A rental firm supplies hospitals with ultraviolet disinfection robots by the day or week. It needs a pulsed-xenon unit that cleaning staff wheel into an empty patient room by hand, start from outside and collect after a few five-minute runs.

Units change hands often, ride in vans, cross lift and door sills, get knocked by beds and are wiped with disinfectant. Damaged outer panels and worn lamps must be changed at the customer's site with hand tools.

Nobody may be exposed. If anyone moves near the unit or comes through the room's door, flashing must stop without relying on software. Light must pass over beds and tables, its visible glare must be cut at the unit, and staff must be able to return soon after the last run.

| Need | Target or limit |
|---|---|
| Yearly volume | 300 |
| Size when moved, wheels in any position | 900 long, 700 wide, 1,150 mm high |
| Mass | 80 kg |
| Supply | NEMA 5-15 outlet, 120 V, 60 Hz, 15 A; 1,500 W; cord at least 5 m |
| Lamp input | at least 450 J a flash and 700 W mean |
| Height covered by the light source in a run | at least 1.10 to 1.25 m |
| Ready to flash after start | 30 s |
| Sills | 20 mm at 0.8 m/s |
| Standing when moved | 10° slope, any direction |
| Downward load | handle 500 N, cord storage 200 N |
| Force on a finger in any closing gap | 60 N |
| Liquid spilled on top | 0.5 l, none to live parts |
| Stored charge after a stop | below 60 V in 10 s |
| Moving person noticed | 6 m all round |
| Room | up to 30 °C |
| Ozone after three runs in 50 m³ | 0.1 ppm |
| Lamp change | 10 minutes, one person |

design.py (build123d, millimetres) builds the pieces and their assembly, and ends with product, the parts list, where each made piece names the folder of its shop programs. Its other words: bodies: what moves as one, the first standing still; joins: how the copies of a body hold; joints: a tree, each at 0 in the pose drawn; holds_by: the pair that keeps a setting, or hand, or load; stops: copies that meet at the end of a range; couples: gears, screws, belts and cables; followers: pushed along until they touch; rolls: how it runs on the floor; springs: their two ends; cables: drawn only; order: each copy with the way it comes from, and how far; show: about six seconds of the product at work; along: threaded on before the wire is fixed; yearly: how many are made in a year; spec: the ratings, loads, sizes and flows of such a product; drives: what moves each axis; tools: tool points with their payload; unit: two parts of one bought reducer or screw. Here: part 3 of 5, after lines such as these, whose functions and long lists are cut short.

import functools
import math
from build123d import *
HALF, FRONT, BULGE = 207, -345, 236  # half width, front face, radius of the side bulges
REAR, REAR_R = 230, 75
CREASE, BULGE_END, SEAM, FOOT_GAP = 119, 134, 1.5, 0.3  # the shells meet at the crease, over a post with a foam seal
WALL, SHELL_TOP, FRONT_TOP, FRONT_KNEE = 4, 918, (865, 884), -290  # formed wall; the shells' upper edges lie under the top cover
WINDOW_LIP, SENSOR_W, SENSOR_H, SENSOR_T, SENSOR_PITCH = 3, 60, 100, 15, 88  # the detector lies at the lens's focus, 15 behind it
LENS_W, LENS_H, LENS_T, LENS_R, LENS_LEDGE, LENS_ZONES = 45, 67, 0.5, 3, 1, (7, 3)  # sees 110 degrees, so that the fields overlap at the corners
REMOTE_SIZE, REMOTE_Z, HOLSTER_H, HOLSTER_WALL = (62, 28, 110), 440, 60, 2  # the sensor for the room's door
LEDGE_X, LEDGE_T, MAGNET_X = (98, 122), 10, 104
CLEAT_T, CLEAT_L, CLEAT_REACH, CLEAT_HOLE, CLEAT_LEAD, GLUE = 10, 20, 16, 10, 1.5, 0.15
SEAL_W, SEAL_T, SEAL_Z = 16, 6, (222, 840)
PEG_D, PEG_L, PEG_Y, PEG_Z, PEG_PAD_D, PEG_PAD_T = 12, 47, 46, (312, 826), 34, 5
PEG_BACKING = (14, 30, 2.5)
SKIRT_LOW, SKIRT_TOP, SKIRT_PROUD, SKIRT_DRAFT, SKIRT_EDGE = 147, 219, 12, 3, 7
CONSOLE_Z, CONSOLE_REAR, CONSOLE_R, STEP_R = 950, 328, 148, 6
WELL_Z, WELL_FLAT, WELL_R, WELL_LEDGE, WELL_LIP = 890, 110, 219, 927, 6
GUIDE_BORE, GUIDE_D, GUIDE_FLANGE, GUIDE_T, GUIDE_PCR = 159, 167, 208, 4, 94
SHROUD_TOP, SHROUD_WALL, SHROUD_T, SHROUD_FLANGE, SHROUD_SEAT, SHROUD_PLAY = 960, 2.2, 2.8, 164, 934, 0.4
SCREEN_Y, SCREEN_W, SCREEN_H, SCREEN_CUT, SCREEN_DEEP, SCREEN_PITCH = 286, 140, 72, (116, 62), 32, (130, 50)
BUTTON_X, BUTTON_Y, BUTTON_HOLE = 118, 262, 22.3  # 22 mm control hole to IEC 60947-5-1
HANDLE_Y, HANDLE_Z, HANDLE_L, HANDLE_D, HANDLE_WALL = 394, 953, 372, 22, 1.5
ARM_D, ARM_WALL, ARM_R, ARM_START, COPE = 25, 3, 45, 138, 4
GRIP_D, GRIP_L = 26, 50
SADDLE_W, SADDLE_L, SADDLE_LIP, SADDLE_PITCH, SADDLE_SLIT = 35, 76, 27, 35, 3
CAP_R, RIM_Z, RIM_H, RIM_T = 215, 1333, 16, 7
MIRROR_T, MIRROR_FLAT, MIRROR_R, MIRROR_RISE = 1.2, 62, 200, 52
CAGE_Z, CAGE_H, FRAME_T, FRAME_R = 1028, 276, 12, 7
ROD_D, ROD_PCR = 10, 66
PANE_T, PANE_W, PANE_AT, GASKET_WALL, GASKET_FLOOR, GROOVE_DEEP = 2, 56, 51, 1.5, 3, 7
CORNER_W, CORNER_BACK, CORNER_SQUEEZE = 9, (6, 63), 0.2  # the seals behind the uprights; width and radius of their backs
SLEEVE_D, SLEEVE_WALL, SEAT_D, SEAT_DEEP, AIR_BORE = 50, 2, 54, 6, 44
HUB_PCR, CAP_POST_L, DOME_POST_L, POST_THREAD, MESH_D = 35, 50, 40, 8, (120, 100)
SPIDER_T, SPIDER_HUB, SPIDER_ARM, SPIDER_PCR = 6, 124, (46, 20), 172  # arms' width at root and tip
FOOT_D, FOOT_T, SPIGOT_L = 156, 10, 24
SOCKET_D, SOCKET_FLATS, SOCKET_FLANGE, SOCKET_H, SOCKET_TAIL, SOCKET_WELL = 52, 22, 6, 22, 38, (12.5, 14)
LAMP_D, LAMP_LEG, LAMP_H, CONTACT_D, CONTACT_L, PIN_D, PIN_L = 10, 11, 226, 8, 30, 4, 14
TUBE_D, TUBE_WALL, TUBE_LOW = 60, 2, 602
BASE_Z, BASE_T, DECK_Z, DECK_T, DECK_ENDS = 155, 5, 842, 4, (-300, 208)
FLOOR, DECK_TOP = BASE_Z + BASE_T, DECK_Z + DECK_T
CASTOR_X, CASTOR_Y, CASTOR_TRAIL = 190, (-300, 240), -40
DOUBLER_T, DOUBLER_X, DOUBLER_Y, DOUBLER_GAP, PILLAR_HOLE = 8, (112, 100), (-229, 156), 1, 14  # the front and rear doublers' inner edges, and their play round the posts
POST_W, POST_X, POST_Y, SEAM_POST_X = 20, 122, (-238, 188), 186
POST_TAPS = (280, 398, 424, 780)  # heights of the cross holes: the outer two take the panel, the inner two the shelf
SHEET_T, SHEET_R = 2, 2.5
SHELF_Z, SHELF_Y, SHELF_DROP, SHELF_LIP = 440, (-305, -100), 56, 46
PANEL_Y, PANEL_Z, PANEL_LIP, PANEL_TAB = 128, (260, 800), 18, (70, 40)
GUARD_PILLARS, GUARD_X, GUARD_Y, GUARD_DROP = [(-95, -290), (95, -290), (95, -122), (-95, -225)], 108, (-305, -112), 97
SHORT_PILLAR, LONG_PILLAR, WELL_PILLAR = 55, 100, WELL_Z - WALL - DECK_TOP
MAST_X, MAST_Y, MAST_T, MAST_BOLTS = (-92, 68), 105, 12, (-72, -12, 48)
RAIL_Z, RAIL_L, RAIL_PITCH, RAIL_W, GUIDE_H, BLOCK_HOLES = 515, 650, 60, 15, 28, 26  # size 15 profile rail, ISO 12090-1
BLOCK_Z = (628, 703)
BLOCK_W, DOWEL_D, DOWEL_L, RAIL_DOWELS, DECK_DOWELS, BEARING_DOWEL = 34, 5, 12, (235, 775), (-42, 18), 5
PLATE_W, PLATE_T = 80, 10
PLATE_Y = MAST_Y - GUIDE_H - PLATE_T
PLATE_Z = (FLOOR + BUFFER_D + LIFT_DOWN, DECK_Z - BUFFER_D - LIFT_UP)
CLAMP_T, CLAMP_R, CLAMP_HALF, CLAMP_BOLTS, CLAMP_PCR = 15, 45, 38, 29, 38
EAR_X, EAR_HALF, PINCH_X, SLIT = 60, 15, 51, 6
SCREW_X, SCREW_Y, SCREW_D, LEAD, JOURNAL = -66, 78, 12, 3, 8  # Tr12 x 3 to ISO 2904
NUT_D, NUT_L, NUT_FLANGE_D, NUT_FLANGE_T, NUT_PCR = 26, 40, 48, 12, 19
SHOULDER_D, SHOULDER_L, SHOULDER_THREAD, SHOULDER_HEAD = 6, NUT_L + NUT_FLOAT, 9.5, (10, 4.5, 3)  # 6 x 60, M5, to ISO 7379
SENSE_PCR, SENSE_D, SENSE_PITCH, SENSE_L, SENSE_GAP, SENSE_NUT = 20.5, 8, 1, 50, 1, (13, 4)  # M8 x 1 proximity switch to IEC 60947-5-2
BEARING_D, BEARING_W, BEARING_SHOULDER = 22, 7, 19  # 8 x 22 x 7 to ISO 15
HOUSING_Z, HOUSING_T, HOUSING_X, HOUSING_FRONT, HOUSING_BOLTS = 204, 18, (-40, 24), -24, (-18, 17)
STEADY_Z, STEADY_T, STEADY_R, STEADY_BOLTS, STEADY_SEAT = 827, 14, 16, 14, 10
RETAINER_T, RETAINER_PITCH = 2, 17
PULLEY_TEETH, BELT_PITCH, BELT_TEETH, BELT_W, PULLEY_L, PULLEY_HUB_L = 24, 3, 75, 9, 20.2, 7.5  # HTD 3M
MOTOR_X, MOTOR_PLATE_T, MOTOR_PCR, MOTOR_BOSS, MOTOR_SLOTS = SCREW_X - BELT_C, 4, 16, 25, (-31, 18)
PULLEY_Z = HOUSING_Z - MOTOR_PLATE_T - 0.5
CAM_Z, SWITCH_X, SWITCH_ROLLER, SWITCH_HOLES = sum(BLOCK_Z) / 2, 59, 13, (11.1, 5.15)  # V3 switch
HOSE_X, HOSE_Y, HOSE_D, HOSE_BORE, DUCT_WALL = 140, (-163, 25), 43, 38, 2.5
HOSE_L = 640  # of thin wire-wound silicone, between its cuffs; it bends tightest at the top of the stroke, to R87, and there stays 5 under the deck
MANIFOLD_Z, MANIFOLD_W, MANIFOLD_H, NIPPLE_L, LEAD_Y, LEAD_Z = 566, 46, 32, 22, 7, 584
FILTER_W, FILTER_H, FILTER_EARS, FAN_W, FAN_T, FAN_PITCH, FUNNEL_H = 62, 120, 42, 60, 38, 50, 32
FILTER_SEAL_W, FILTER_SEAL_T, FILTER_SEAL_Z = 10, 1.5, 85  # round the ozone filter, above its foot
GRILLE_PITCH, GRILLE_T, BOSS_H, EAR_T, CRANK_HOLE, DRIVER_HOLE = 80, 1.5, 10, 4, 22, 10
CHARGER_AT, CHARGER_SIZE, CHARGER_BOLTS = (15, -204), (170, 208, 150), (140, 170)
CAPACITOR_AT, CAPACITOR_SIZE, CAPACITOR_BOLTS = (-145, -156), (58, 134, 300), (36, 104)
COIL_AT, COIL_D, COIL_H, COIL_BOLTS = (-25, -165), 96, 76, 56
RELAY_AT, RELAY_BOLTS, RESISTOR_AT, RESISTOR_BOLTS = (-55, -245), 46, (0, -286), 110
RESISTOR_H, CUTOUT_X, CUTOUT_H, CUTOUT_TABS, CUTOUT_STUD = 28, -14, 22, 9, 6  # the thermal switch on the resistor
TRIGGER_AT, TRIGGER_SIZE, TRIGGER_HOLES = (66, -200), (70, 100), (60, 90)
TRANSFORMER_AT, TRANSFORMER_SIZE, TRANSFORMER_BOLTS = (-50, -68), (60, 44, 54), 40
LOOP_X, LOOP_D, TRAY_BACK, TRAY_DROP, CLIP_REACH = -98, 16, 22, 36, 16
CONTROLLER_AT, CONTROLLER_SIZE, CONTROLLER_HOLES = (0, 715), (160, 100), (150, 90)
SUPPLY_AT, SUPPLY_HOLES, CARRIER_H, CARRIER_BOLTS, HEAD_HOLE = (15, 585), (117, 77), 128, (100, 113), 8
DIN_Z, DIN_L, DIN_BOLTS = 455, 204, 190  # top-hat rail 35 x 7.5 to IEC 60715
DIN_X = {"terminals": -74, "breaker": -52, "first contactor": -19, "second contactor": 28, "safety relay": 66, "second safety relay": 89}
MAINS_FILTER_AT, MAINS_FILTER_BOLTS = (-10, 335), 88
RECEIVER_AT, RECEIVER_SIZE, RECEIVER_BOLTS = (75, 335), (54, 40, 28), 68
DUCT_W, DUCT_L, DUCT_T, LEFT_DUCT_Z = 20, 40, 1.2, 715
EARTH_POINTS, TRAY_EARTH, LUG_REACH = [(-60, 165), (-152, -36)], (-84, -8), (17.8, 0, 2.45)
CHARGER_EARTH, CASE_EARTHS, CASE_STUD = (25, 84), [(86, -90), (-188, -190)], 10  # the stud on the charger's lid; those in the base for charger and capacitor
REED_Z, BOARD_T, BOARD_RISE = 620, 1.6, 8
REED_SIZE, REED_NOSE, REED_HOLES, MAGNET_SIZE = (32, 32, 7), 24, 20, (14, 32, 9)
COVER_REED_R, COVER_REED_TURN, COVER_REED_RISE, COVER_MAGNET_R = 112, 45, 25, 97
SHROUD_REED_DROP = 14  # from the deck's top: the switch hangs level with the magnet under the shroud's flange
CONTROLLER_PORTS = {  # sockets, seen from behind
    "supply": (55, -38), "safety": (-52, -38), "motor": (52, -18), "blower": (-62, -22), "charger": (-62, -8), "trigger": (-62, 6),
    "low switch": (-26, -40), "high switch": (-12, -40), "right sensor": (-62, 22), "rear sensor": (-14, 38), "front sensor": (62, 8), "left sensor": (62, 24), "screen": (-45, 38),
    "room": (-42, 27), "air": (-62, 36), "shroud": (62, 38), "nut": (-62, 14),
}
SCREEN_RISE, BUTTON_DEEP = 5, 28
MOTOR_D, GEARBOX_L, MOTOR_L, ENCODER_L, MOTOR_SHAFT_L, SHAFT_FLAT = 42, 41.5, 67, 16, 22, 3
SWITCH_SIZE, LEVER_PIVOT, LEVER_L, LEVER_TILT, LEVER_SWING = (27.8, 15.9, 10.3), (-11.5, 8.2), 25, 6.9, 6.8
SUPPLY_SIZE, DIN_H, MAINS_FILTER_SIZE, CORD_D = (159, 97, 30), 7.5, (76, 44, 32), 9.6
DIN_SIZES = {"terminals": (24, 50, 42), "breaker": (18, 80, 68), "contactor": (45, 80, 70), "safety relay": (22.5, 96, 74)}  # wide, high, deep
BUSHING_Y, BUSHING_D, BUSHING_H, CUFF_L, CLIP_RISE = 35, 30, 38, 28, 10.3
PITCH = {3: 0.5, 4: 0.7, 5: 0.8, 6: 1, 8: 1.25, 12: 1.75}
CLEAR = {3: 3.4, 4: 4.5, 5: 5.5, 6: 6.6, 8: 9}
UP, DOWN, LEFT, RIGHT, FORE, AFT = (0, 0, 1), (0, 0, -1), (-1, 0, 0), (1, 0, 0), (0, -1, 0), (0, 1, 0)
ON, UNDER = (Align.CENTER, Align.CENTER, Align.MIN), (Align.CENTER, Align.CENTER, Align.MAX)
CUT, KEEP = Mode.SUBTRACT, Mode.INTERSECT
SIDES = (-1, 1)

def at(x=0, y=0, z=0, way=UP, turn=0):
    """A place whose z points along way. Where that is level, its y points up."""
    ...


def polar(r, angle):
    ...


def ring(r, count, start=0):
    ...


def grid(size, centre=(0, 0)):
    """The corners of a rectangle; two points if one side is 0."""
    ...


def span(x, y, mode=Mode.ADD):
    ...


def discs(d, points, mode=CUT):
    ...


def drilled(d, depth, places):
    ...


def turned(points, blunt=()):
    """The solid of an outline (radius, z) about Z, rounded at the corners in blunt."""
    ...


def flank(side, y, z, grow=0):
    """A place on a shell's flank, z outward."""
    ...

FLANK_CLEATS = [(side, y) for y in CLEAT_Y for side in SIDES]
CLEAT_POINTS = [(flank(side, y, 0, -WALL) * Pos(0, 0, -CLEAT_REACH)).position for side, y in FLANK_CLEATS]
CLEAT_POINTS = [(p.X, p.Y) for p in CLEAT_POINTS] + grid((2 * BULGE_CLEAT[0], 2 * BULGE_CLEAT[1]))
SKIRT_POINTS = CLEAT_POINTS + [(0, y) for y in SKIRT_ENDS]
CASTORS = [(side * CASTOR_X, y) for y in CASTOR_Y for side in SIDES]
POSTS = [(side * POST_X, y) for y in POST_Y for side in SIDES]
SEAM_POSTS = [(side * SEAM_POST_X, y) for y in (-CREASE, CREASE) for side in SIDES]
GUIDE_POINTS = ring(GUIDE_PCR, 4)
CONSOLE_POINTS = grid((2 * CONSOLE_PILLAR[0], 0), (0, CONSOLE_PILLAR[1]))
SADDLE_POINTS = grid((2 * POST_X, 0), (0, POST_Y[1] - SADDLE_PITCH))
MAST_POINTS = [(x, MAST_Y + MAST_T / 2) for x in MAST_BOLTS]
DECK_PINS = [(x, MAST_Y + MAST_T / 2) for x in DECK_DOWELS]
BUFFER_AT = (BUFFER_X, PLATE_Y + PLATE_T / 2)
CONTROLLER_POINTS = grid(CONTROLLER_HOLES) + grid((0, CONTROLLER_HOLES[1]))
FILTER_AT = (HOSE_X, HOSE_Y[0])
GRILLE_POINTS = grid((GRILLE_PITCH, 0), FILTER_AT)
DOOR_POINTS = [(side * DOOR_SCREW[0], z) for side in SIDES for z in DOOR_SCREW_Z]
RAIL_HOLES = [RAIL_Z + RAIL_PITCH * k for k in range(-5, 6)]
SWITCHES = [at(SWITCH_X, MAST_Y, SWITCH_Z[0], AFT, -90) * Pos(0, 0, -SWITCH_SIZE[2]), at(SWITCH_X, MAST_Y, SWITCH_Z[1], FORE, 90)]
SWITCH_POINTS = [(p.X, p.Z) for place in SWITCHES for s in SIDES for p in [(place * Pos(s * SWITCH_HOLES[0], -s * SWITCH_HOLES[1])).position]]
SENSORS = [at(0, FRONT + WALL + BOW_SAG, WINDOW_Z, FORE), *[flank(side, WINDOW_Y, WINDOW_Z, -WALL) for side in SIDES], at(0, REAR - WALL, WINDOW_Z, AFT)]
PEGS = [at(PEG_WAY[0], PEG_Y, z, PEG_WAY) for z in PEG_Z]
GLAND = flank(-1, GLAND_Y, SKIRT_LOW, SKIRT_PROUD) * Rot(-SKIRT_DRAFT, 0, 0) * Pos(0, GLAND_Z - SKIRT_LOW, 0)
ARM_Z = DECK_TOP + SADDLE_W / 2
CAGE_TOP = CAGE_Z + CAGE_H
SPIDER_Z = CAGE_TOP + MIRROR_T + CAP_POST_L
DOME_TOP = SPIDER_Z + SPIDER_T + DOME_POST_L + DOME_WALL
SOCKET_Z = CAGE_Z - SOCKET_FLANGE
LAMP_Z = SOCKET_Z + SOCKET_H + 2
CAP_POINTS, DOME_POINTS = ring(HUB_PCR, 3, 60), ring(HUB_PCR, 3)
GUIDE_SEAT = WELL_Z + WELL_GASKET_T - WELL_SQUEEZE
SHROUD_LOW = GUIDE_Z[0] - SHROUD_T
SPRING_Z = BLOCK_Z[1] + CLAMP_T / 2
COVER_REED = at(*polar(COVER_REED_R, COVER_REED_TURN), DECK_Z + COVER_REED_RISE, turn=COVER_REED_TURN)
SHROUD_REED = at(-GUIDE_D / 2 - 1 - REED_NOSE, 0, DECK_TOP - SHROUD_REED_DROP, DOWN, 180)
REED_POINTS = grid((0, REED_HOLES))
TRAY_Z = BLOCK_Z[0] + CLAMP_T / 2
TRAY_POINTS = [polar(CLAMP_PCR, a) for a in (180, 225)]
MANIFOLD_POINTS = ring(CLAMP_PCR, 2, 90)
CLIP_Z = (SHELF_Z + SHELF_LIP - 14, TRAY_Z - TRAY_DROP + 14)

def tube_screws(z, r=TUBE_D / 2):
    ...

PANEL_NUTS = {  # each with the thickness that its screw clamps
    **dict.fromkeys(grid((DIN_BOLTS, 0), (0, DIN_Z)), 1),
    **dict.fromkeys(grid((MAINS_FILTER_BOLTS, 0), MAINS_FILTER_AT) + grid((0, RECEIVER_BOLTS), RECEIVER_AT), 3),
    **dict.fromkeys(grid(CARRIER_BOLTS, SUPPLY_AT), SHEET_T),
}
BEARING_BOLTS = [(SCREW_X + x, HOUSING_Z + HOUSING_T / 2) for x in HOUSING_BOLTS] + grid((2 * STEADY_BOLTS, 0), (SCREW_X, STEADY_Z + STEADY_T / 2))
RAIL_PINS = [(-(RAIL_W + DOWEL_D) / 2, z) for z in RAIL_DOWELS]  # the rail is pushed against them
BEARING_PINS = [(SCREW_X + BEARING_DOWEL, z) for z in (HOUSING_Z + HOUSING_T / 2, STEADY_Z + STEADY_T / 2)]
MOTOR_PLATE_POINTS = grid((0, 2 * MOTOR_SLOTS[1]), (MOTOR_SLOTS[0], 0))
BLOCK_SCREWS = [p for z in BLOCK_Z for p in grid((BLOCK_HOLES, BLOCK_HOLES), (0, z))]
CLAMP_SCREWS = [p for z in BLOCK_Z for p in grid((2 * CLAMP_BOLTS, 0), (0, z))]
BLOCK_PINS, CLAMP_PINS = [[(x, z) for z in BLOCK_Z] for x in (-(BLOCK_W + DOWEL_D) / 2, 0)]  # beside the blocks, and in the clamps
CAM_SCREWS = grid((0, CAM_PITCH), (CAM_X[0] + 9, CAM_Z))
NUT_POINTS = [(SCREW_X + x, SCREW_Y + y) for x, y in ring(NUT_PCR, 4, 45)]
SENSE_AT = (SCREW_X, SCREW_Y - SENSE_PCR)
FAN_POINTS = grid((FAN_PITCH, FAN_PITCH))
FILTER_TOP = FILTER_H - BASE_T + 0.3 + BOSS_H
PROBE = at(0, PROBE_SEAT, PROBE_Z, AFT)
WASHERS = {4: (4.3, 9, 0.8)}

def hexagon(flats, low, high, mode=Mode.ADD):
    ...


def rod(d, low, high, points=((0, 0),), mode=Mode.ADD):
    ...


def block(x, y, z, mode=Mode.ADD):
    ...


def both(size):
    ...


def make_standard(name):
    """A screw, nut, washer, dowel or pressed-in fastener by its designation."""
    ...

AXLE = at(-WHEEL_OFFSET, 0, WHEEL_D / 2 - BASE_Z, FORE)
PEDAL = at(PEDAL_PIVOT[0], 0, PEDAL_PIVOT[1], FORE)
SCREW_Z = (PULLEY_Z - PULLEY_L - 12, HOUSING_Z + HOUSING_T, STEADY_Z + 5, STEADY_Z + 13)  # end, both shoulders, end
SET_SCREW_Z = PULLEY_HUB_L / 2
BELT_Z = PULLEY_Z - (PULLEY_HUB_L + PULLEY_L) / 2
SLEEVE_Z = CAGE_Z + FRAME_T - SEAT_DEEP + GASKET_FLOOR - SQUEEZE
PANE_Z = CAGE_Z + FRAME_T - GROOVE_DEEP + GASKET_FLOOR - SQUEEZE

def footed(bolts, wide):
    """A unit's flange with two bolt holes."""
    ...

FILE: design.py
@functools.cache
def make_din_device(kind):
    """A modular device whose foot snaps over the rail's lips."""
    wide, high, deep = DIN_SIZES[kind]
    with BuildPart() as device:
        block(both(wide), both(high), (4, deep - 8))
        block(both(wide), both(min(45, high - 16)), (4, deep))
        block(both(wide), both(34), (0, DIN_H), CUT)
        block(both(wide), (-21, -18.7), (0, 24), CUT)  # frees the catch
        block(both(wide), (-17.5, -15), (DIN_H - 1, 24), CUT)
        block(both(wide), both(35), (DIN_H - 1, DIN_H), CUT)
        drilled(4.5, 5, [at(x, y, deep - 8) for x, y in grid((wide / 2, high - 9))])  # terminal screws
        if kind == "breaker":
            block(both(12), (4, 10), (deep, deep + 9))
    return device.part


def make_receiver():
    with BuildPart() as receiver:
        add(footed(RECEIVER_BOLTS, RECEIVER_SIZE[1]))
        Box(*RECEIVER_SIZE, align=ON)
    return receiver.part


def make_door_sensor():
    """Stands upright, with its face to +y: start and stop keys, and a warning lamp on top."""
    w, d, h = REMOTE_SIZE
    with BuildPart() as sensor:
        Box(w, d, h, align=ON)
        fillet(sensor.edges().filter_by(Axis.Z), 6)
        rod(18, h, h + 10)
        with Locations(*[at(side * w / 5, d / 2, h - 25, AFT) for side in SIDES]):
            Cylinder(8, 3)
    return sensor.part


def make_holster():
    """z = 0 is its floor."""
    w, d = [size + 1 for size in REMOTE_SIZE[:2]]
    with BuildPart() as holster:
        block(both(w + 2 * HOLSTER_WALL), both(d + 2 * HOLSTER_WALL), (-HOLSTER_WALL, HOLSTER_H))
        fillet(holster.edges().filter_by(Axis.Z).group_by(Axis.Y)[-1], 5)
        with BuildSketch():
            RectangleRounded(w, d, 5)
        extrude(amount=HOLSTER_H, mode=CUT)
    return holster.part


@functools.cache
def make_cable_duct():
    """Sticks on at z = 0; the cables run along y."""
    with BuildPart() as duct:
        Box(DUCT_W, DUCT_L, DUCT_W, align=ON)
        block(both(DUCT_W - 2 * DUCT_T), both(DUCT_L), (DUCT_T, DUCT_W - DUCT_T), CUT)
        block(both(3), both(DUCT_L), (DUCT_W / 2, DUCT_W), CUT)  # the lips spring apart for a cable
    return duct.part


@functools.cache
def make_reed_switch():
    long, wide, high = REED_SIZE
    with BuildPart() as reed:
        block((-REED_NOSE, long - REED_NOSE), both(wide), (0, high))
        rod(CLEAR[3], 0, high, REED_POINTS, CUT)
    return reed.part


@functools.cache
def make_magnet():
    with BuildPart() as magnet:
        Box(*MAGNET_SIZE, align=ON)
    return magnet.part


def make_screen():
    with BuildPart() as screen:
        with BuildSketch():
            RectangleRounded(SCREEN_W, SCREEN_H, 5)
        extrude(amount=SCREEN_RISE)
        chamfer(screen.faces().sort_by(Axis.Z)[-1].edges(), 1)
        block(both(SCREEN_CUT[0] - 14), both(SCREEN_CUT[1] - 6), (SCREEN_RISE - 0.6, SCREEN_RISE), CUT)
        with BuildSketch():
            RectangleRounded(*SCREEN_CUT, 4)
        extrude(amount=-SCREEN_DEEP)
        drilled(3, 4.5, [at(x, y, 0, DOWN) for x, y in grid(SCREEN_PITCH)])
        drilled(3, 7, [at(x, y, -SCREEN_DEEP, DOWN) for x, y in grid((SCREEN_CUT[0] - 20, 0))])
    return screen.part


def control_body(rise, bore):
    """The collar and threaded barrel of a 22 mm control."""
    with BuildPart() as body:
        rod(29.5, 0, rise)
        chamfer(body.edges().group_by(Axis.Z)[-1], 1.2)
        rod(22, -13, 0)
        rod(20, -BUTTON_DEEP, -13)
        rod(bore, 2, rise, mode=CUT)
    return body.part


def make_stop_body():
    return control_body(11, 18.2)


def make_stop_head():
    with BuildPart() as head:
        rod(40, 20, 39)
        fillet(head.edges().group_by(Axis.Z)[-1], 9)
        rod(18, 7, 20)
    return head.part


def make_key_body():
    return control_body(9, 19.2)


def make_key():
    with BuildPart() as key:
        rod(19, 2, 10)
        block(both(2), both(8), (10, 24))
        with BuildSketch(Plane.YZ):
            with Locations((0, 32)):
                RectangleRounded(24, 20, 7)
            discs(5, [(0, 37)])
        extrude(amount=1, both=True)
    return key.part


@functools.cache
def make_panel_nut(d):
    with BuildPart() as nut:
        hexagon(d + 6, -6, 0)
        Hole(d / 2)
    return nut.part


def make_gland():
    with BuildPart() as gland:
        add(turned([(CORD_D / 2 + 0.1, -11), (10, -11), (10, 0), (12, 0), (12, 19), (10.5, 24), (7.5, 27), (CORD_D / 2 + 0.1, 27)]))
        hexagon(25, 0, 6.5)
        hexagon(25, 7.5, 17)
        Hole(CORD_D / 2 + 0.1)
    return gland.part


def make_plug():
    """NEMA 5-15P; the blades point to -z."""
    with BuildPart() as plug:
        for z, size in ((5, (26, 27)), (26, (17, 15))):
            with BuildSketch(Plane.XY.offset(z)):
                RectangleRounded(*size, 6)
        loft()
        with BuildSketch():
            RectangleRounded(26, 27, 6)
        extrude(amount=5)
        rod(CORD_D + 2, 26, 46)
        for k in range(5):
            rod(CORD_D + 5 - 0.6 * k, 27.5 + 4 * k, 30 + 4 * k)
        with Locations((0, 5.2)), GridLocations(12.7, 0, 2, 1):
            Box(1.5, 6.35, 17.5, align=UNDER)
        rod(4.75, -20.6, 0, [(0, -6.7)])
    return plug.part


def make_ring_terminal():
    with BuildPart() as lug:
        rod(9.5, 0, 0.8)
        block((0, 8), both(3.4), (0, 0.8))
        Hole(2.65)
        with Locations(at(7.3, 0, 2.45, RIGHT)):
            Cylinder(2.45, 10.5, align=ON)
    return lug.part


@functools.cache
def make_p_clip():
    """The bundle runs along y; the screw is at +x."""
    with BuildPart() as clip:
        with BuildSketch(Plane.XZ):
            span((0, CLIP_REACH + 6), (0, 1.6))
            discs(2 * CLIP_RISE, [(0, CLIP_RISE)], Mode.ADD)
            discs(LOOP_D, [(0, CLIP_RISE)])
        extrude(amount=6, both=True)
        rod(5.3, 0, 1.6, [(CLIP_REACH, 0)], CUT)
    return clip.part


# Where the copies stand


def over(points, z, way=UP):
    return [at(x, y, z, way) for x, y in points]


def on(place, points, z=0, way=UP):
    return [place * at(x, y, z, way) for x, y in points]


def on_panel(x, z, rise=0):
    return at(x, PANEL_Y + SHEET_T + rise, z, AFT)


CASTOR_NAMES = ["front left", "front right", "rear left", "rear right"]
FORKS = [at(x, y, BASE_Z, turn=180 + CASTOR_TRAIL) for x, y in CASTORS]
SHELF_TOP, POST_IN = SHELF_Z + SHEET_T, POST_X - POST_W / 2
SPINDLE, MOTOR = at(SCREW_X, SCREW_Y), at(MOTOR_X, SCREW_Y, HOUSING_Z, DOWN)
MOTOR_TURN = Rot(0, 0, 180 / PULLEY_TEETH)
PULLEYS = [at(SCREW_X, SCREW_Y, PULLEY_Z, DOWN), at(MOTOR_X, SCREW_Y, PULLEY_Z, DOWN) * MOTOR_TURN]
BEARINGS = [SPINDLE * Pos(0, 0, z) for z in (SCREW_Z[1] - 2 * BEARING_W, SCREW_Z[1] - BEARING_W, SCREW_Z[2])]
NUT_SEAT = BLOCK_Z[1] - CLAMP_T / 2
NUT = at(SCREW_X, SCREW_Y, NUT_SEAT - NUT_L + NUT_FLANGE_T)
NUT_SWITCH = at(*SENSE_AT, NUT.position.Z + SENSE_GAP)
LEVERS = [place * at(*LEVER_PIVOT, SWITCH_SIZE[2] / 2, turn=LEVER_TILT) for place in SWITCHES]
FAN_Z = FLOOR + FILTER_TOP
CUFFS = [at(*FILTER_AT, FAN_Z + FAN_T + FUNNEL_H), at(HOSE_X, HOSE_Y[1], MANIFOLD_Z + MANIFOLD_H)]
CHARGER, CAPACITOR, COIL = at(*CHARGER_AT, FLOOR), at(*CAPACITOR_AT, FLOOR), at(*COIL_AT, SHELF_TOP)
RELAY, RESISTOR, TRIGGER = at(*RELAY_AT, SHELF_TOP), at(*RESISTOR_AT, SHELF_TOP), at(*TRIGGER_AT, SHELF_TOP + BOARD_RISE)
TRANSFORMER, CONTROLLER, SUPPLY = at(*TRANSFORMER_AT, TRAY_Z), on_panel(*CONTROLLER_AT, BOARD_RISE), on_panel(*SUPPLY_AT, SHEET_T)
CLIPS = [at(LOOP_X, y, z, AFT, 180) for y, z in zip((SHELF_Y[1], TRAY_BACK), CLIP_Z)]
REED, RECEIVER = at(POST_IN, POST_Y[1], REED_Z, LEFT), on_panel(*RECEIVER_AT) * Rot(0, 0, 90)
AIR_SWITCH, HOLSTER = at(*FILTER_AT, FAN_Z + FAN_T) * PROBE, at(0, REAR + HOLSTER_WALL + (REMOTE_SIZE[1] + 1) / 2, REMOTE_Z)
SEAM_IN = SEAM_POST_X - POST_W / 2
DUCTS = [
    *[at(SEAM_POST_X, POST_W / 2 - CREASE, z, AFT) for z in (405, 560, 660, 785)], at(SEAM_IN, CREASE, 787, LEFT),
    *[at(-SEAM_IN, y, LEFT_DUCT_Z, RIGHT, 90) for y in (-CREASE, CREASE)], at(-POST_X, POST_Y[0] - POST_W / 2, LEFT_DUCT_Z, FORE, 90),
    *[at(SEAM_POST_X, y, DECK_Z, DOWN) for y in (-45, 35)],
]
SENSOR_BOARDS = [place * Pos(0, 0, -SENSOR_T - BOARD_T) for place in SENSORS]
SCREEN, STOP, KEY = at(0, SCREEN_Y, CONSOLE_Z), at(BUTTON_X, BUTTON_Y, CONSOLE_Z), at(-BUTTON_X, BUTTON_Y, CONSOLE_Z)
PLUG = at(-560, 210, 13.5, FORE)
CAGE_ENDS = [at(z=CAGE_Z), at(z=CAGE_TOP, way=DOWN)]
CLEAT_Z = (SKIRT_TOP, DECK_TOP)
PEG_INSIDE = -WALL - GLUE  # the backing's edges lie on the curved wall
DOOR, CUTOUT = at(0, REAR - WALL, 0, AFT), RESISTOR * Pos(CUTOUT_X, 0, RESISTOR_H)
LUGS = [
    *over(EARTH_POINTS, FLOOR), at(*TRAY_EARTH, TRAY_Z + SHEET_T, turn=180), at(*CASE_EARTHS[0], FLOOR, turn=180), at(*CASE_EARTHS[1], FLOOR, turn=90),
    CHARGER * at(*CHARGER_EARTH, CHARGER_SIZE[2], turn=90), CAPACITOR * at(z=CAPACITOR_SIZE[2], turn=180),
]
DOUBLERS = [at(z=FLOOR + DOUBLER_T / 2) * Rot(0, turn, 0) for turn in (180, 0)]
RELAY_POINTS = grid((RELAY_BOLTS, 0), RELAY_AT) + grid((RESISTOR_BOLTS, 0), RESISTOR_AT)

PLACES = {
    "Base plate": [at(z=BASE_Z)],
    "Front doubler": DOUBLERS,
    "Rear doubler": DOUBLERS,
    "Castor plate": [at(x, y, BASE_Z, turn=90) for x, y in CASTORS[:2]],
    "Castor fork": FORKS[:2],
    "Castor wheel": [fork * AXLE for fork in FORKS[:2]],
    "Braked castor plate": [at(x, y, BASE_Z, turn=90) for x, y in CASTORS[2:]],
    "Braked castor fork": FORKS[2:],
    "Braked castor wheel": [fork * AXLE for fork in FORKS[2:]],
    "Castor pedal": [fork * PEDAL for fork in FORKS[2:]],
    "Post": over(POSTS + SEAM_POSTS, FLOOR),
    "Seam seal": [at(math.copysign(SEAM_IN + POST_W, x), y - math.copysign(SEAM / 2, y), SEAL_Z[0], (x, 0, 0)) for x, y in SEAM_POSTS],
    "Cable duct": DUCTS,
    "Deck": [at(z=DECK_Z)],
    "Short pillar": over(SKIRT_POINTS, FLOOR),
    "Well pillar": over(GUIDE_POINTS, DECK_TOP),
    "Long pillar": over(GUARD_PILLARS, SHELF_TOP) + over(CONSOLE_POINTS, DECK_TOP),
    "Buffer": [at(*BUFFER_AT, FLOOR), at(*BUFFER_AT, DECK_Z, DOWN)] + over(ring(SPIDER_PCR, 6), SPIDER_Z + SPIDER_T),
    "Mast": [at(0, MAST_Y, FLOOR)],
    "Rail": [at(0, MAST_Y, RAIL_Z, FORE, 90)],
    "Guide block": [at(0, MAST_Y, z, FORE, 90) for z in BLOCK_Z],
    "Carriage plate": [at(0, PLATE_Y + PLATE_T, PLATE_Z[0], FORE)],
    "Lower clamp": [at(z=BLOCK_Z[0])],
    "Upper clamp": [at(z=BLOCK_Z[1])],
    "Switch cam": [at(0, PLATE_Y + PLATE_T, CAM_Z, AFT, 90)],
    "Lead screw": [SPINDLE],
    "Lead nut": [NUT],
    "Relief spring": [NUT],
    "Nut screw": over(NUT_POINTS, NUT_SEAT, DOWN),
    "Nut switch": [NUT_SWITCH],
    "Switch locknut": [at(*SENSE_AT, NUT_SEAT + CLAMP_T)],
    "Bearing housing": [SPINDLE * Pos(0, 0, HOUSING_Z)],
    "Bearing retainer": [SPINDLE * Pos(0, 0, SCREW_Z[1])],
    "Steady block": [SPINDLE * Pos(0, 0, STEADY_Z)],
    "Thrust bearing inner ring": BEARINGS[:2],
    "Thrust bearing outer ring": BEARINGS[:2],
    "Steady bearing inner ring": BEARINGS[2:],
    "Steady bearing outer ring": BEARINGS[2:],
    "Pulley spacer": [SPINDLE * Pos(0, 0, PULLEY_Z)],
    "Pulley": PULLEYS,
    "Belt": [at(MOTOR_X, SCREW_Y, BELT_Z)],
    "Motor plate": [SPINDLE * Pos(0, 0, HOUSING_Z)],
    "Lift motor": [MOTOR],
    "Motor shaft": [MOTOR * MOTOR_TURN],
    "Limit switch": SWITCHES,
    "Limit switch lever": LEVERS,
    "Support tube": [at(z=TUBE_LOW)],
    "Shroud spring": [at(z=SPRING_Z)],
    "Shroud": [at(z=SHROUD_LOW)],
    "Manifold": [at(z=MANIFOLD_Z)],
    "Trigger tray": [at(z=TRAY_Z)],
    "Trigger transformer": [TRANSFORMER],
    "Loop clip": CLIPS,
    "Foot ring": [at(z=CAGE_Z)],
    "Lamp socket": [at(z=SOCKET_Z)],
    "Lamp contact": over(ring(LAMP_LEG, 2), SOCKET_Z + SOCKET_H),
    "Lamp plug": over(ring(LAMP_LEG, 2), LAMP_Z - CONTACT_L),
    "Flash lamp": [at(z=LAMP_Z)],
    "Cage frame": CAGE_ENDS,
    "Pane gasket": [end * Pos(0, 0, FRAME_T - GROOVE_DEEP) for end in CAGE_ENDS],
    "Sleeve gasket": [end * Pos(0, 0, FRAME_T - SEAT_DEEP) for end in CAGE_ENDS],
    "Upright": over(ring(ROD_PCR, 6), CAGE_Z + FRAME_T),
    "Quartz sleeve": [at(z=SLEEVE_Z)],
    "Filter pane": [at(z=PANE_Z, turn=30 + 60 * k) * Pos(PANE_AT, 0) for k in range(6)],
    "Corner seal": [at(z=CAGE_Z + FRAME_T - CORNER_SQUEEZE, turn=60 * k) for k in range(6)],
    "Reflector": [at(z=CAGE_TOP)],
    "Cap post": over(CAP_POINTS, CAGE_TOP + MIRROR_T),
    "Cap spider": [at(z=SPIDER_Z)],
    "Dome post": over(DOME_POINTS, SPIDER_Z + SPIDER_T),
    "Dust filter": [at(z=CAGE_TOP + MIRROR_T)],
    "Dome": [at(z=RIM_Z + 3)],
    "Rim": [at(z=RIM_Z + 3)],
    "Ozone filter": [at(*FILTER_AT, BASE_Z)],
    "Filter seal": [at(*FILTER_AT, BASE_Z + FILTER_SEAL_Z)],
    "Filter grille": [at(*FILTER_AT, BASE_Z - GRILLE_T)],
    "Blanking grommet": [at(SCREW_X, SCREW_Y, BASE_Z)],
    "Filter housing": [at(*FILTER_AT, FLOOR)],
    "Blower": [at(*FILTER_AT, FAN_Z)],
    "Blower rotor": [at(*FILTER_AT, FAN_Z)],
    "Blower funnel": [at(*FILTER_AT, FAN_Z + FAN_T)],
    "Air switch": [AIR_SWITCH],
    "Probe insert": [AIR_SWITCH],
    "Hose cuff": CUFFS,
    "Charger": [CHARGER],
    "Pulse capacitor": [CAPACITOR],
    "Shelf": [at(z=SHELF_Z)],
    "Pulse coil": [COIL],
    "Dump relay": [RELAY],
    "Dump resistor": [RESISTOR],
    "Thermal switch": [CUTOUT],
    "Trigger board": [TRIGGER],
    "Guard": [at(z=SHELF_TOP + LONG_PILLAR)],
    "Electrics panel": [at(0, PANEL_Y)],
    "Controller board": [CONTROLLER],
    "Power supply": [SUPPLY],
    "Supply carrier": [on_panel(*SUPPLY_AT)],
    "Receiver": [RECEIVER],
    "Mains filter": [on_panel(*MAINS_FILTER_AT)],
    "DIN rail": [on_panel(0, DIN_Z)],
    "Mains terminals": [on_panel(DIN_X["terminals"], DIN_Z)],
    "Circuit breaker": [on_panel(DIN_X["breaker"], DIN_Z)],
    "Contactor": [on_panel(DIN_X[name], DIN_Z) for name in ("first contactor", "second contactor")],
    "Safety relay": [on_panel(DIN_X[name], DIN_Z) for name in ("safety relay", "second safety relay")],
    "Earth terminal": LUGS,
    "Cover switch": [REED, COVER_REED, SHROUD_REED],
    "Cover magnet": [
        at(MAGNET_X, REAR - WALL, REED_Z, FORE),
        at(*polar(COVER_MAGNET_R, COVER_REED_TURN), WELL_Z - WALL, DOWN, -COVER_REED_TURN),
        at(-SHROUD_FLANGE / 2, 0, SHROUD_LOW - MAGNET_SIZE[0] / 2, RIGHT, 90),
    ],
    "Front skirt": [at()],
    "Rear skirt": [at()],
    "Cord gland": [GLAND],
    "Gland nut": [GLAND * Pos(0, 0, -WALL)],
    "Plug": [PLUG],
    "Front shell": [at()],
    "Rear shell": [at()],
    "Door ledge": [at(0, REAR - WALL, 0, FORE), DOOR * Pos(0, 0, -LEDGE_T)],
    "Door": [DOOR],
    "Sensor holster": [HOLSTER],
    "Door sensor": [HOLSTER],
    "Left shell": [at()],
    "Right shell": [at()],
    "Flank cleat": [flank(side, y, z, -WALL) * Rot(-90, 0, 0) for side, y in FLANK_CLEATS for z in CLEAT_Z],
    "Bulge cleat": [at(side * (BULGE - WALL), 0, z, turn=90 - 90 * side) for side in SIDES for z in CLEAT_Z],
    "Sensor frame": SENSORS,
    "Sensor window": SENSORS,
    "Sensor lens": [place * Pos(0, 0, WALL - LENS_T) for place in SENSORS],
    "Sensor board": SENSOR_BOARDS,

    "Peg pad": PEGS,
    "Peg backing": [place * Pos(0, 0, PEG_INSIDE - PEG_BACKING[2]) for place in PEGS],
    "Cord peg": [place * Pos(0, 0, PEG_PAD_T) for place in PEGS],
    "Top cover": [at()],
    "Well gasket": [at(z=WELL_Z)],
    "Guide ring": [at(z=GUIDE_SEAT)],
    "Touch screen": [SCREEN],
    "Console floor": [at(z=CONSOLE_Z - SCREEN_DEEP)],
    "Stop button": [STOP],
    "Stop button head": [STOP],
    "Key switch": [KEY],
    "Key": [KEY],
    "Control nut": [place * Pos(0, 0, -WALL) for place in (STOP, KEY)],
    "Handle saddle": [at(side * POST_X, POST_Y[1] + SADDLE_LIP, ARM_Z, AFT) for side in SIDES],
    "Handle arm": [at(side * POST_X, ARM_START, ARM_Z) for side in SIDES],
    "Handle bar": [at(0, HANDLE_Y, HANDLE_Z)],
    "Grip": [at(side * HANDLE_L / 2, HANDLE_Y, HANDLE_Z, (side, 0, 0)) for side in SIDES],
}

# Screws in the posts, the lift and the lamp's cage, and the set screws, go in with thread locker; those on plastic take 2 N m at most.
FASTENERS = {  # designation, and the seat of each copy with z towards the tool
    "Base stud": ("STUD M5x15", over(SKIRT_POINTS + EARTH_POINTS + CASE_EARTHS, BASE_Z)),
    "Tray stud": ("STUD M5x12", over([TRAY_EARTH], TRAY_Z)),
    "Earth nut": ("ISO10511 M5", [lug * Pos(0, 0, 0.8) for lug in LUGS]),
    "Post bolt": ("ISO4017 M8x20", over(POSTS + SEAM_POSTS, BASE_Z, DOWN)),
    "Castor nut": ("ISO10511 M12", [at(x, y, FLOOR + DOUBLER_T, turn=90) for x, y in CASTORS]),
    "Unit bolt": ("ISO4762 M6x12", over(grid(CHARGER_BOLTS, CHARGER_AT) + grid(CAPACITOR_BOLTS, CAPACITOR_AT), BASE_Z, DOWN)),
    "Mast foot bolt": ("ISO4762 M6x16", over(MAST_POINTS, BASE_Z, DOWN)),
    "Mast head bolt": ("ISO4762 M6x16", over(MAST_POINTS, DECK_TOP)),
    "Mast dowel": ("ISO2338 5x12", [at(x, MAST_Y + DOWEL_L - 3.5, z, FORE) for x, z in RAIL_PINS] + [at(x, MAST_Y - DOWEL_L / 2, z, AFT) for x, z in BEARING_PINS] + over(DECK_PINS, DECK_TOP - DOWEL_L)),
    "Carriage dowel": ("ISO2338 5x12", [at(x, PLATE_Y + 2, z, AFT) for x, z in BLOCK_PINS] + [at(x, PLATE_Y + DOWEL_L / 2, z, FORE) for x, z in CLAMP_PINS]),
    "Rail screw": ("ISO4762 M4x20", [at(0, MAST_Y - RAIL_W + 5.3, z, FORE) for z in RAIL_HOLES]),
    "Block screw": ("ISO4762 M4x14", [at(x, PLATE_Y, z, FORE) for x, z in BLOCK_SCREWS]),
    "Clamp screw": ("ISO4762 M6x20", [at(x, PLATE_Y + PLATE_T, z, AFT) for x, z in CLAMP_SCREWS]),
    "Pinch screw": ("ISO4762 M6x30", [at(PINCH_X, -EAR_HALF, z, FORE) for z in BLOCK_Z]),
    "Cam screw": ("ISO4762 M4x20", [at(x, PLATE_Y + PLATE_T + 12, z, AFT) for x, z in CAM_SCREWS]),
    "Housing screw": ("ISO4762 M5x20", [at(x, MAST_Y + MAST_T, z, AFT) for x, z in BEARING_BOLTS]),
    "Retainer screw": ("ISO4762 M4x10", on(SPINDLE, ring(RETAINER_PITCH, 2), SCREW_Z[1] + RETAINER_T)),
    "Spindle nut": ("ISO10511 M8", [at(SCREW_X, SCREW_Y, PULLEY_Z - PULLEY_L, DOWN)]),
    "Pulley set screw": ("ISO4026 M4x5", [place * at(SHAFT_FLAT + 5, 0, SET_SCREW_Z, RIGHT) for place in PULLEYS]),
    "Motor screw": ("ISO7380 M4x10", on(MOTOR, ring(MOTOR_PCR, 4, 45), MOTOR_PLATE_T)),
    "Tension washer": ("ISO7089 M4", on(SPINDLE, MOTOR_PLATE_POINTS, HOUSING_Z - MOTOR_PLATE_T, DOWN)),
    "Tension screw": ("ISO4762 M4x20", on(SPINDLE, MOTOR_PLATE_POINTS, HOUSING_Z - MOTOR_PLATE_T - WASHERS[4][2], DOWN)),
    "Switch screw": ("ISO4762 M3x16", [at(x, MAST_Y - SWITCH_SIZE[2], z, FORE) for x, z in SWITCH_POINTS]),
    "Manifold screw": ("ISO4762 M4x14", over(MANIFOLD_POINTS, BLOCK_Z[0] - CLAMP_T / 2 - 5, DOWN)),
    "Tray screw": ("ISO4762 M4x10", over(TRAY_POINTS + grid((TRANSFORMER_BOLTS, 0), TRANSFORMER_AT), TRAY_Z + SHEET_T)),
    "Clip nut": ("CLINCH M5", on(CLIPS[0], [(CLIP_REACH, 0)], -SHEET_T, DOWN) + on(CLIPS[1], [(CLIP_REACH, 0)], -SHEET_T, DOWN)),
    "Clip screw": ("ISO7380 M5x8", [clip * Pos(CLIP_REACH, 0, 1.6) for clip in CLIPS]),
    "Tube screw": ("ISO7380 M4x8", tube_screws(CAGE_Z - FOOT_T - SPIGOT_L / 2)),
    "Upright foot screw": ("ISO4762 M4x30", over(ring(ROD_PCR, 6), CAGE_Z - FOOT_T, DOWN)),
    "Upright head screw": ("ISO10642 M4x20", over(ring(ROD_PCR, 6), CAGE_TOP)),
    "Reflector screw": ("ISO4762 M4x10", over(DOME_POINTS, CAGE_TOP + MIRROR_T)),
    "Spider screw": ("ISO4762 M4x12", over(CAP_POINTS, SPIDER_Z + SPIDER_T)),
    "Dome screw": ("ISO7380 M4x10", over(DOME_POINTS, DOME_TOP)),
    "Filter screw": ("ISO4762 M4x8", over(grid((0, 2 * FILTER_EARS), FILTER_AT), FLOOR + EAR_T)),
    "Grille screw": ("ISO7380 M4x6", over(GRILLE_POINTS, BASE_Z - GRILLE_T, DOWN)),
    "Blower screw": ("ISO4762 M4x50", on(at(*FILTER_AT), FAN_POINTS, FAN_Z + FAN_T + 4)),
    "Shelf stud": ("STUD M5x12", over(GUARD_PILLARS, SHELF_Z)),
    "Shelf bolt": ("ISO4762 M6x16", [at(side * (POST_IN - SHEET_T), POST_Y[0], z, (-side, 0, 0)) for side in SIDES for z in POST_TAPS[1:3]]),
    "Coil bolt": ("ISO4762 M6x12", over(grid((COIL_BOLTS, 0), COIL_AT), SHELF_Z, DOWN)),
    "Dump screw": ("ISO4762 M4x12", over(RELAY_POINTS, SHELF_TOP + 3)),
    "Dump nut": ("ISO10511 M4", over(RELAY_POINTS, SHELF_Z, DOWN)),
    "Trigger standoff": ("STANDOFF M3x10", on(TRIGGER, grid(TRIGGER_HOLES), -BOARD_RISE - SHEET_T)),
    "Trigger board screw": ("ISO7045 M3x8", on(TRIGGER, grid(TRIGGER_HOLES), BOARD_T)),
    "Guard screw": ("ISO7380 M5x12", over(GUARD_PILLARS, SHELF_TOP + LONG_PILLAR + 2)),
    "Panel bolt": ("ISO4762 M6x16", [at(side * (POST_IN - SHEET_T), POST_Y[1], z, (-side, 0, 0)) for side in SIDES for z in POST_TAPS[::3]]),
    "Panel nut": ("CLINCH M4", [at(x, PANEL_Y, z, FORE) for x, z in PANEL_NUTS]),
    "Panel screw": ("ISO7380 M4x8", [on_panel(x, z, rise) for (x, z), rise in PANEL_NUTS.items()]),
    "Controller standoff": ("STANDOFF M3x10", on(CONTROLLER, CONTROLLER_POINTS, -BOARD_RISE - SHEET_T)),
    "Controller screw": ("ISO7045 M3x8", on(CONTROLLER, CONTROLLER_POINTS, BOARD_T)),
    "Supply screw": ("ISO7045 M3x5", on(SUPPLY, grid(SUPPLY_HOLES), -SHEET_T, DOWN)),
    "Cover switch screw": ("ISO4762 M3x16", [p for reed in PLACES["Cover switch"] for p in on(reed, REED_POINTS, REED_SIZE[2])]),
    "Switch standoff": ("STANDOFF M3x25", on(COVER_REED, REED_POINTS, -COVER_REED_RISE)),
    "Shroud switch standoff": (f"STANDOFF M3x{SHROUD_REED_DROP}", on(SHROUD_REED, REED_POINTS, -SHROUD_REED_DROP)),
    "Deck stud": ("STUD M5x15", over(GUIDE_POINTS + CONSOLE_POINTS, DECK_Z)),
    "Deck nut": ("CLINCH M6", over(CLEAT_POINTS + SADDLE_POINTS, DECK_Z, DOWN)),
    "Buffer nut": ("CLINCH M4", over([BUFFER_AT], DECK_TOP)),
    "Deck bolt": ("ISO4762 M8x20", over(POSTS[:2] + SEAM_POSTS, DECK_TOP)),
    "Skirt screw": ("ISO4762 M5x12", over(SKIRT_POINTS, SKIRT_TOP)),
    "Cleat bolt": ("DIN6921 M6x20", over(CLEAT_POINTS, DECK_TOP + CLEAT_T)),
    "Sensor screw": ("TAPPING 2.9x9.5", [p for place in SENSOR_BOARDS for p in on(place, grid((0, SENSOR_PITCH)), 0, DOWN)]),
    "Door screw": ("TAPPING 4.2x13", on(DOOR, DOOR_POINTS, WALL)),
    "Peg screw": ("ISO4762 M6x20", [place * at(z=PEG_INSIDE - PEG_BACKING[2], way=DOWN) for place in PEGS]),
    "Handle bolt": ("ISO4762 M8x55", over(POSTS[2:], DECK_TOP + SADDLE_W)),
    "Saddle bolt": ("ISO4762 M6x45", over(SADDLE_POINTS, DECK_TOP + SADDLE_W)),
    "Screen screw": ("ISO7045 M3x8", on(SCREEN, grid(SCREEN_PITCH), -WALL, DOWN)),
    "Floor screw": ("ISO7045 M3x8", on(SCREEN, grid((SCREEN_CUT[0] - 20, 0)), -SCREEN_DEEP - 3, DOWN)),
    "Well screw": ("ISO7380 M5x20", over(GUIDE_POINTS, GUIDE_SEAT + GUIDE_T)),
    "Console screw": ("ISO7380 M5x12", over(CONSOLE_POINTS, CONSOLE_Z)),
}
PLACES.update({name: places for name, (_, places) in FASTENERS.items()})


def fastener(name):
    return make_standard(FASTENERS[name][0])


# Words for the product's description


def xyz(point):
    return [round(v, 3) for v in Vector(point)]


def axis_of(place, sign=1):
    return xyz(place.z_axis.direction * sign)


def copies(*names):
    """Copies by name: "Post" is all of them, "Post-2" one, "Post-2:4" a run."""
    found = []
    for name in names:
        piece, _, which = name.partition("-")
        first, _, last = which.partition(":")
        numbers = range(int(first), int(last or first) + 1) if which else range(1, len(PLACES[piece]) + 1)
        found += [f"{piece}-{n}" for n in numbers]
    return found


def place_of(copy):
    piece, n = copy.split("-")
    return PLACES[piece][int(n) - 1]


def put(way, travel, *names):
    return [{"put": copies(*names), "from": xyz(way), "travel": travel}]


def drive(*names, sign=1, travel=None):
    """Each copy goes in along its own axis."""
    steps = {}
    for copy in copies(*names):
        steps.setdefault(tuple(axis_of(place_of(copy), sign)), []).append(copy)
    size = FASTENERS.get(names[0].partition("-")[0], ("x10",))[0]
    reach = travel or float((size + "x10").split("x")[1]) + 3
    return [{"put": group, "from": list(way), "travel": reach} for way, group in steps.items()]


def aside(name, steps, way=None, travel=None, path=None):
    """A group that is built on the bench and then put in."""
    move = {"path": path} if path else {"from": xyz(way), "travel": travel}
    return [{"group": name, "steps": steps}, {"put": ["@" + name], **move}]


def first(*names):
    return [{"put": copies(*names)}]


def pairs(kind, some, others):
    some, others = copies(*some), copies(*others)
    return [[a, others[k * len(others) // len(some)], kind] for k, a in enumerate(some)]


def made(folder, material, finish, **more):
    return {"folder": folder, "material": material, "finish": finish, **more}


def bought(name, material, finish, grams, *threads, **more):
    return {"bought": name, "material": material, "finish": finish, "grams": grams, **({"threads": sum(threads, [])} if threads else {}), **more}


def thread(d, points, z, male=False, pitch=None):
    return [{"male": male, "d": d, "pitch": pitch or PITCH[d], "from": [x, y, z[0]], "to": [x, y, z[1]]} for x, y in points]


def earth_stud(point, case):
    return thread(5, [point], (case[2], case[2] + CASE_STUD), True)


def pillar(length):
    return bought(f"hexagon standoff M5 x {length}, female-female, 8 across flats, steel", "zinc steel", "zinc steel", round(0.36 * length), thread(5, [(0, 0)], (0, 13)), thread(5, [(0, 0)], (length, length - 13)))


def cap_post(length):
    name = f"male-female hexagon standoff M4 x {length} + {POST_THREAD}, 7 across flats, stainless steel"
    return bought(name, "stainless steel 303", "stainless steel", round(0.33 * length), thread(4, [(0, 0)], (0, -POST_THREAD), True), thread(4, [(0, 0)], (length, length - POST_THREAD)))


def hinge(name, on_body, place, sign=1, **more):
    return {"name": name, "type": "hinge", "on": on_body, "moves": name, "at": xyz(place.position), "axis": axis_of(place, sign), **more}


def sensor_steps(n):
    inward = axis_of(SENSORS[n - 1], -1)
    window = first(f"Sensor window-{n}") + drive(f"Sensor lens-{n}", travel=5)
    return put(inward, 15, f"Sensor frame-{n}") + aside(f"window {n}", window, inward, 25) + put(inward, 15, f"Sensor board-{n}") + drive(f"Sensor screw-{2 * n - 1}:{2 * n}")


def hung(name, steps, way):
    """A shell comes in level, and drops over the heads of the skirt's screws."""
    return aside(name, steps, path=[[0, 0, 6], [300 * v for v in way]])


CARRIAGE_STEPS = first("Carriage plate") + drive("Carriage dowel") + put(AFT, 20, "Switch cam") + drive("Cam screw", travel=40) + put(FORE, 70, "Lower clamp", "Upper clamp") + drive("Clamp screw")
HOUSING_STEPS = (
    first("Bearing housing") + put(UP, 25, "Thrust bearing inner ring-1", "Thrust bearing outer ring-1") + put(UP, 25, "Thrust bearing inner ring-2", "Thrust bearing outer ring-2")
    + put(UP, 10, "Bearing retainer") + drive("Retainer screw")
)
MOTOR_STEPS = first("Motor plate") + put(UP, 30, "Lift motor", "Motor shaft") + drive("Motor screw") + put(DOWN, 25, "Pulley-2") + drive("Pulley set screw-2")
TRAY_STEPS = first("Trigger tray") + drive("Clip nut-2", travel=5) + put(AFT, 10, "Loop clip-2") + drive("Clip screw-2") + drive("Tray stud", sign=-1) + put(UP, 15, "Earth terminal-3") + drive("Earth nut-3") + put(DOWN, 20, "Trigger transformer") + drive("Tray screw-3:4")
LIFT_STEPS = (  # the endless belt is not wound but slipped over the flanges, with the motor slid inward
    first("Mast") + drive("Mast dowel-1:2", "Mast dowel-5:6") + put(FORE, 30, "Rail") + drive("Rail screw") + put(DOWN, RAIL_L, "Guide block") + put(FORE, 20, "Limit switch", "Limit switch lever") + drive("Switch screw")
    + aside("carriage", CARRIAGE_STEPS, FORE, 60) + drive("Block screw") + aside("screw", first("Lead screw", "Lead nut") + put(UP, 200, "Relief spring"), DOWN, 200)
    + aside("housing", HOUSING_STEPS, DOWN, 70) + drive("Mast dowel-3", travel=20) + drive("Housing screw-1:2")
    + put(UP, 25, "Steady block") + put(UP, 20, "Steady bearing inner ring", "Steady bearing outer ring") + drive("Mast dowel-4", travel=20) + drive("Housing screw-3:4")
    + drive("Nut screw", travel=SHOULDER_L + 15) + drive("Nut switch", travel=SENSE_L) + drive("Switch locknut")
    + put(DOWN, 45, "Pulley spacer") + put(DOWN, 40, "Pulley-1") + drive("Spindle nut", travel=15) + drive("Pulley set screw-1")
    + aside("motor", MOTOR_STEPS, LEFT, 60) + [{"put": ["Belt-1"], "in_place": "wound"}] + drive("Tension washer") + drive("Tension screw")
    + aside("tray", TRAY_STEPS, LEFT, 100) + drive("Tray screw-1:2") + put(DOWN, 20, "Manifold") + drive("Manifold screw") + put(UP, 30, "Hose cuff-2") + put(UP, 130, "Support tube") + drive("Pinch screw")
    + put(UP, 320, "Shroud spring") + aside("shroud", first("Shroud") + put(DOWN, 10, "Cover magnet-3"), UP, 200)
)
AIR_STEPS = first("Filter housing") + put(UP, 10, "Blower", "Blower rotor") + put(UP, 10, "Blower funnel") + drive("Blower screw") + drive("Probe insert") + put(UP, 30, "Hose cuff-1")
SHELF_STEPS = (
    first("Shelf") + drive("Shelf stud", sign=-1) + drive("Trigger standoff", sign=-1) + drive("Clip nut-1", travel=5) + put(AFT, 10, "Loop clip-1") + drive("Clip screw-1")
    + put(UP, 30, "Pulse coil", "Dump relay", "Dump resistor", "Trigger board") + drive("Coil bolt") + drive("Dump screw") + drive("Dump nut") + drive("Thermal switch") + drive("Trigger board screw") + put(UP, 15, "Long pillar-1:4")
)
PANEL_STEPS = (
    first("Electrics panel") + drive("Panel nut", travel=5) + drive("Controller standoff", sign=-1) + put(AFT, 20, "DIN rail", "Mains filter", "Receiver", "Controller board")
    + aside("supply", first("Supply carrier") + put(AFT, 20, "Power supply") + drive("Supply screw"), AFT, 20)
    + drive("Panel screw") + drive("Controller screw") + put(AFT, 80, "Mains terminals", "Circuit breaker", "Contactor", "Safety relay")
)
DECK_STEPS = (
    first("Deck") + drive("Deck stud", "Switch standoff", "Shroud switch standoff", sign=-1, travel=30) + drive("Deck nut", "Buffer nut", travel=5) + drive("Buffer-2") + put(UP, 15, "Well pillar", "Long pillar-5:6")
    + drive("Cover switch-2:3", "Cable duct-9:10") + drive("Cover switch screw-3:6")
)
PEG_STEPS = drive("Peg pad", travel=10) + drive("Cord peg", travel=10) + drive("Peg backing", sign=-1, travel=5) + drive("Peg screw")
COVER_STEPS = (
    first("Top cover") + put(UP, 40, "Touch screen") + put(UP, 40, "Stop button", "Stop button head") + put(UP, 40, "Key switch", "Key") + drive("Screen screw") + put(DOWN, 30, "Control nut")
    + put(DOWN, 20, "Console floor", "Cover magnet-2") + drive("Floor screw")
)
HANDLE_STEPS = first("Handle bar") + put(DOWN, 20, "Handle arm") + drive("Grip", travel=GRIP_L + 5)
CAGE_STEPS = (
    first("Foot ring") + aside("socket", first("Lamp socket") + put(UP, 50, "Lamp contact"), UP, 50) + put(UP, 40, "Cage frame-1") + put(UP, 15, "Upright") + drive("Upright foot screw")
    + put(UP, CAGE_H, "Pane gasket-1", "Sleeve gasket-1") + put(UP, CAGE_H, "Corner seal") + put(UP, CAGE_H, "Quartz sleeve", "Filter pane")
    + aside("upper frame", first("Cage frame-2") + put(DOWN, 20, "Pane gasket-2", "Sleeve gasket-2"), UP, 20) + drive("Upright head screw")
)
HEAD_STEPS = (
    CAGE_STEPS + put(UP, 15, "Reflector") + drive("Reflector screw") + drive("Cap post") + put(UP, 330, "Flash lamp") + put(UP, 60, "Dust filter")
    + aside("spider", first("Cap spider") + drive("Buffer-3:8", "Dome post"), UP, 20) + drive("Spider screw")
    + aside("cap", first("Dome") + put(DOWN, 20, "Rim"), UP, 80) + drive("Dome screw") + put(DOWN, 50, "Lamp plug")
)
# Service. The door opens on the electrics. The lamp is changed from above, with the cage shut: dome and spider come off by three screws each.
# Three tube screws and two plugs free the head; its leads, threaded through the manifold on the bench, stay in the tube.
# Six screws then free the top cover, and each shell hangs on two bolts. If the head is stuck stowed, the cover passes over the cage once the cap is off.
ORDER = (
    first("Base plate") + put(UP, 20, "Front doubler", "Rear doubler") + drive("Base stud", sign=-1) + put(UP, 30, "Post") + drive("Post bolt") + put(DOWN, 30, "Castor plate", "Castor fork", "Castor wheel")
    + put(DOWN, 30, "Braked castor plate", "Braked castor fork", "Braked castor wheel", "Castor pedal") + drive("Castor nut", travel=25)
    + put(UP, 15, "Short pillar", "Buffer-1", "Earth terminal-1:2", "Earth terminal-4:5") + drive("Earth nut-1:2", "Earth nut-4:5") + aside("air unit", AIR_STEPS, UP, 130) + drive("Filter screw", travel=250) + drive("Air switch", travel=30)
    + aside("cartridge", first("Ozone filter") + [{"put": copies("Filter seal"), "in_place": "wound"}], DOWN, 130) + put(DOWN, 10, "Filter grille", "Blanking grommet") + drive("Grille screw")
    + put(UP, 700, "Charger", "Pulse capacitor") + drive("Unit bolt") + put(UP, 15, "Earth terminal-6:7") + drive("Earth nut-6:7")
    + aside("lift unit", LIFT_STEPS, UP, 700) + drive("Mast foot bolt")
    + aside("skirt", first("Front skirt") + drive("Cord gland", travel=15) + drive("Gland nut", sign=-1), UP, 900) + put(UP, 900, "Rear skirt") + drive("Skirt screw")
    + aside("pulse shelf", SHELF_STEPS, UP, 460) + drive("Shelf bolt") + put(UP, 110, "Guard") + drive("Guard screw") + drive("Seam seal", "Cable duct-1:8")
    + aside("electrics", PANEL_STEPS, AFT, 100) + drive("Panel bolt") + put(LEFT, 10, "Cover switch-1") + drive("Cover switch screw-1:2")
    + aside("deck", DECK_STEPS, UP, 200) + drive("Deck bolt") + drive("Mast head bolt")
    + hung("left side", first("Left shell") + put(RIGHT, 20, "Bulge cleat-1:2") + PEG_STEPS, LEFT) + hung("right side", first("Right shell") + put(LEFT, 20, "Bulge cleat-3:4"), RIGHT)
    + hung("front", first("Front shell") + put(RIGHT, 20, "Flank cleat-1:2") + put(LEFT, 20, "Flank cleat-3:4") + sensor_steps(1) + sensor_steps(2) + sensor_steps(3), FORE)
    + hung("rear", first("Rear shell") + put(RIGHT, 20, "Flank cleat-5:6") + put(LEFT, 20, "Flank cleat-7:8") + put(FORE, 20, "Door ledge"), AFT)
    + aside("door", first("Door") + sensor_steps(4) + put(FORE, 20, "Cover magnet-1") + put(AFT, 20, "Sensor holster"), AFT, 30) + drive("Door screw")
    + drive("Cleat bolt") + put(UP, 80, "Handle saddle") + aside("handle", HANDLE_STEPS, AFT, 110) + drive("Handle bolt") + drive("Saddle bolt")
    + aside("cover", COVER_STEPS, UP, 200) + put(UP, 140, "Well gasket") + put(UP, 190, "Guide ring") + drive("Well screw") + drive("Console screw")
    + aside("lamp head", HEAD_STEPS, UP, 60) + drive("Tube screw") + put(UP, 70, "Door sensor", "Plug")
)



def run(d, colour, *corners, body="frame"):
    """A cable laid in straight runs with round bends."""
    points = [Vector(p) for p in corners]
    ways = [(b - a).normalized() for a, b in zip(points, points[1:])]
    through = [(points[0], ways[0])]
    for p, before, after in zip(points[1:], ways, ways[1:]):
        reach = 3.1 * d * math.tan(math.radians(before.get_angle(after)) / 2)
        through += [(p - before * reach, before), (p + after * reach, after)]
    return draped(d, colour, *[(body, p, way) for p, way in through + [(points[-1], ways[-1])]])


def leads(colours, apart, *corners, d=1.8):
    """Leads side by side."""
    return [run(d, colour, *[Vector(p) + Vector(apart) * (k - (len(colours) - 1) / 2) for p in corners]) for k, colour in enumerate(colours)]


def mains_link(*corners):
    """Line and neutral, each a single core of 14 AWG."""
    return leads(("black", "white"), (8, 4, 0), *corners, d=3)


def draped(d, colour, *through):
    return {"d": d, "finish": f"{colour} rubber", "through": [[body, xyz(p), xyz(Vector(way).normalized())] for body, p, way in through]}


def hose_arch(d, colour, foot, head):
    """Straight up from the blower, over in a half circle and down to the manifold."""
    r = (head.Y - foot.Y) / 2
    knee = Vector(foot.X, foot.Y, (foot.Z + head.Z + HOSE_L - math.pi * r) / 2)
    bend = [("frame", knee + (0, r, 0) + (0, *polar(r, angle)), (0, *polar(1, angle - 90))) for angle in (180, 135, 90, 45)]
    return draped(d, colour, ("frame", foot, UP), *bend, ("head", head, DOWN))


def spot(place, x=0, y=0, z=0):
    return (place * Pos(x, y, z)).position


def port(name, y):
    """The last two corners of a cable that reaches a controller socket from the plane y."""
    end = spot(CONTROLLER, *CONTROLLER_PORTS[name], PLUG_H)
    return (end.X, y, end.Z), end


def level(name):
    return port(name, 0)[1].Z

def din(name, end, dx, y, reach):
    """The terminal on a rail device's upper (1) or lower (-1) face, and a corner beyond it."""
    z = DIN_Z + end * DIN_SIZES[name.replace("first ", "").replace("second ", "")][1] / 2
    return (DIN_X[name] + dx, y, z), (DIN_X[name] + dx, y, z + end * reach)


def level_with(point, z):
    return Vector(point.X, point.Y, z)
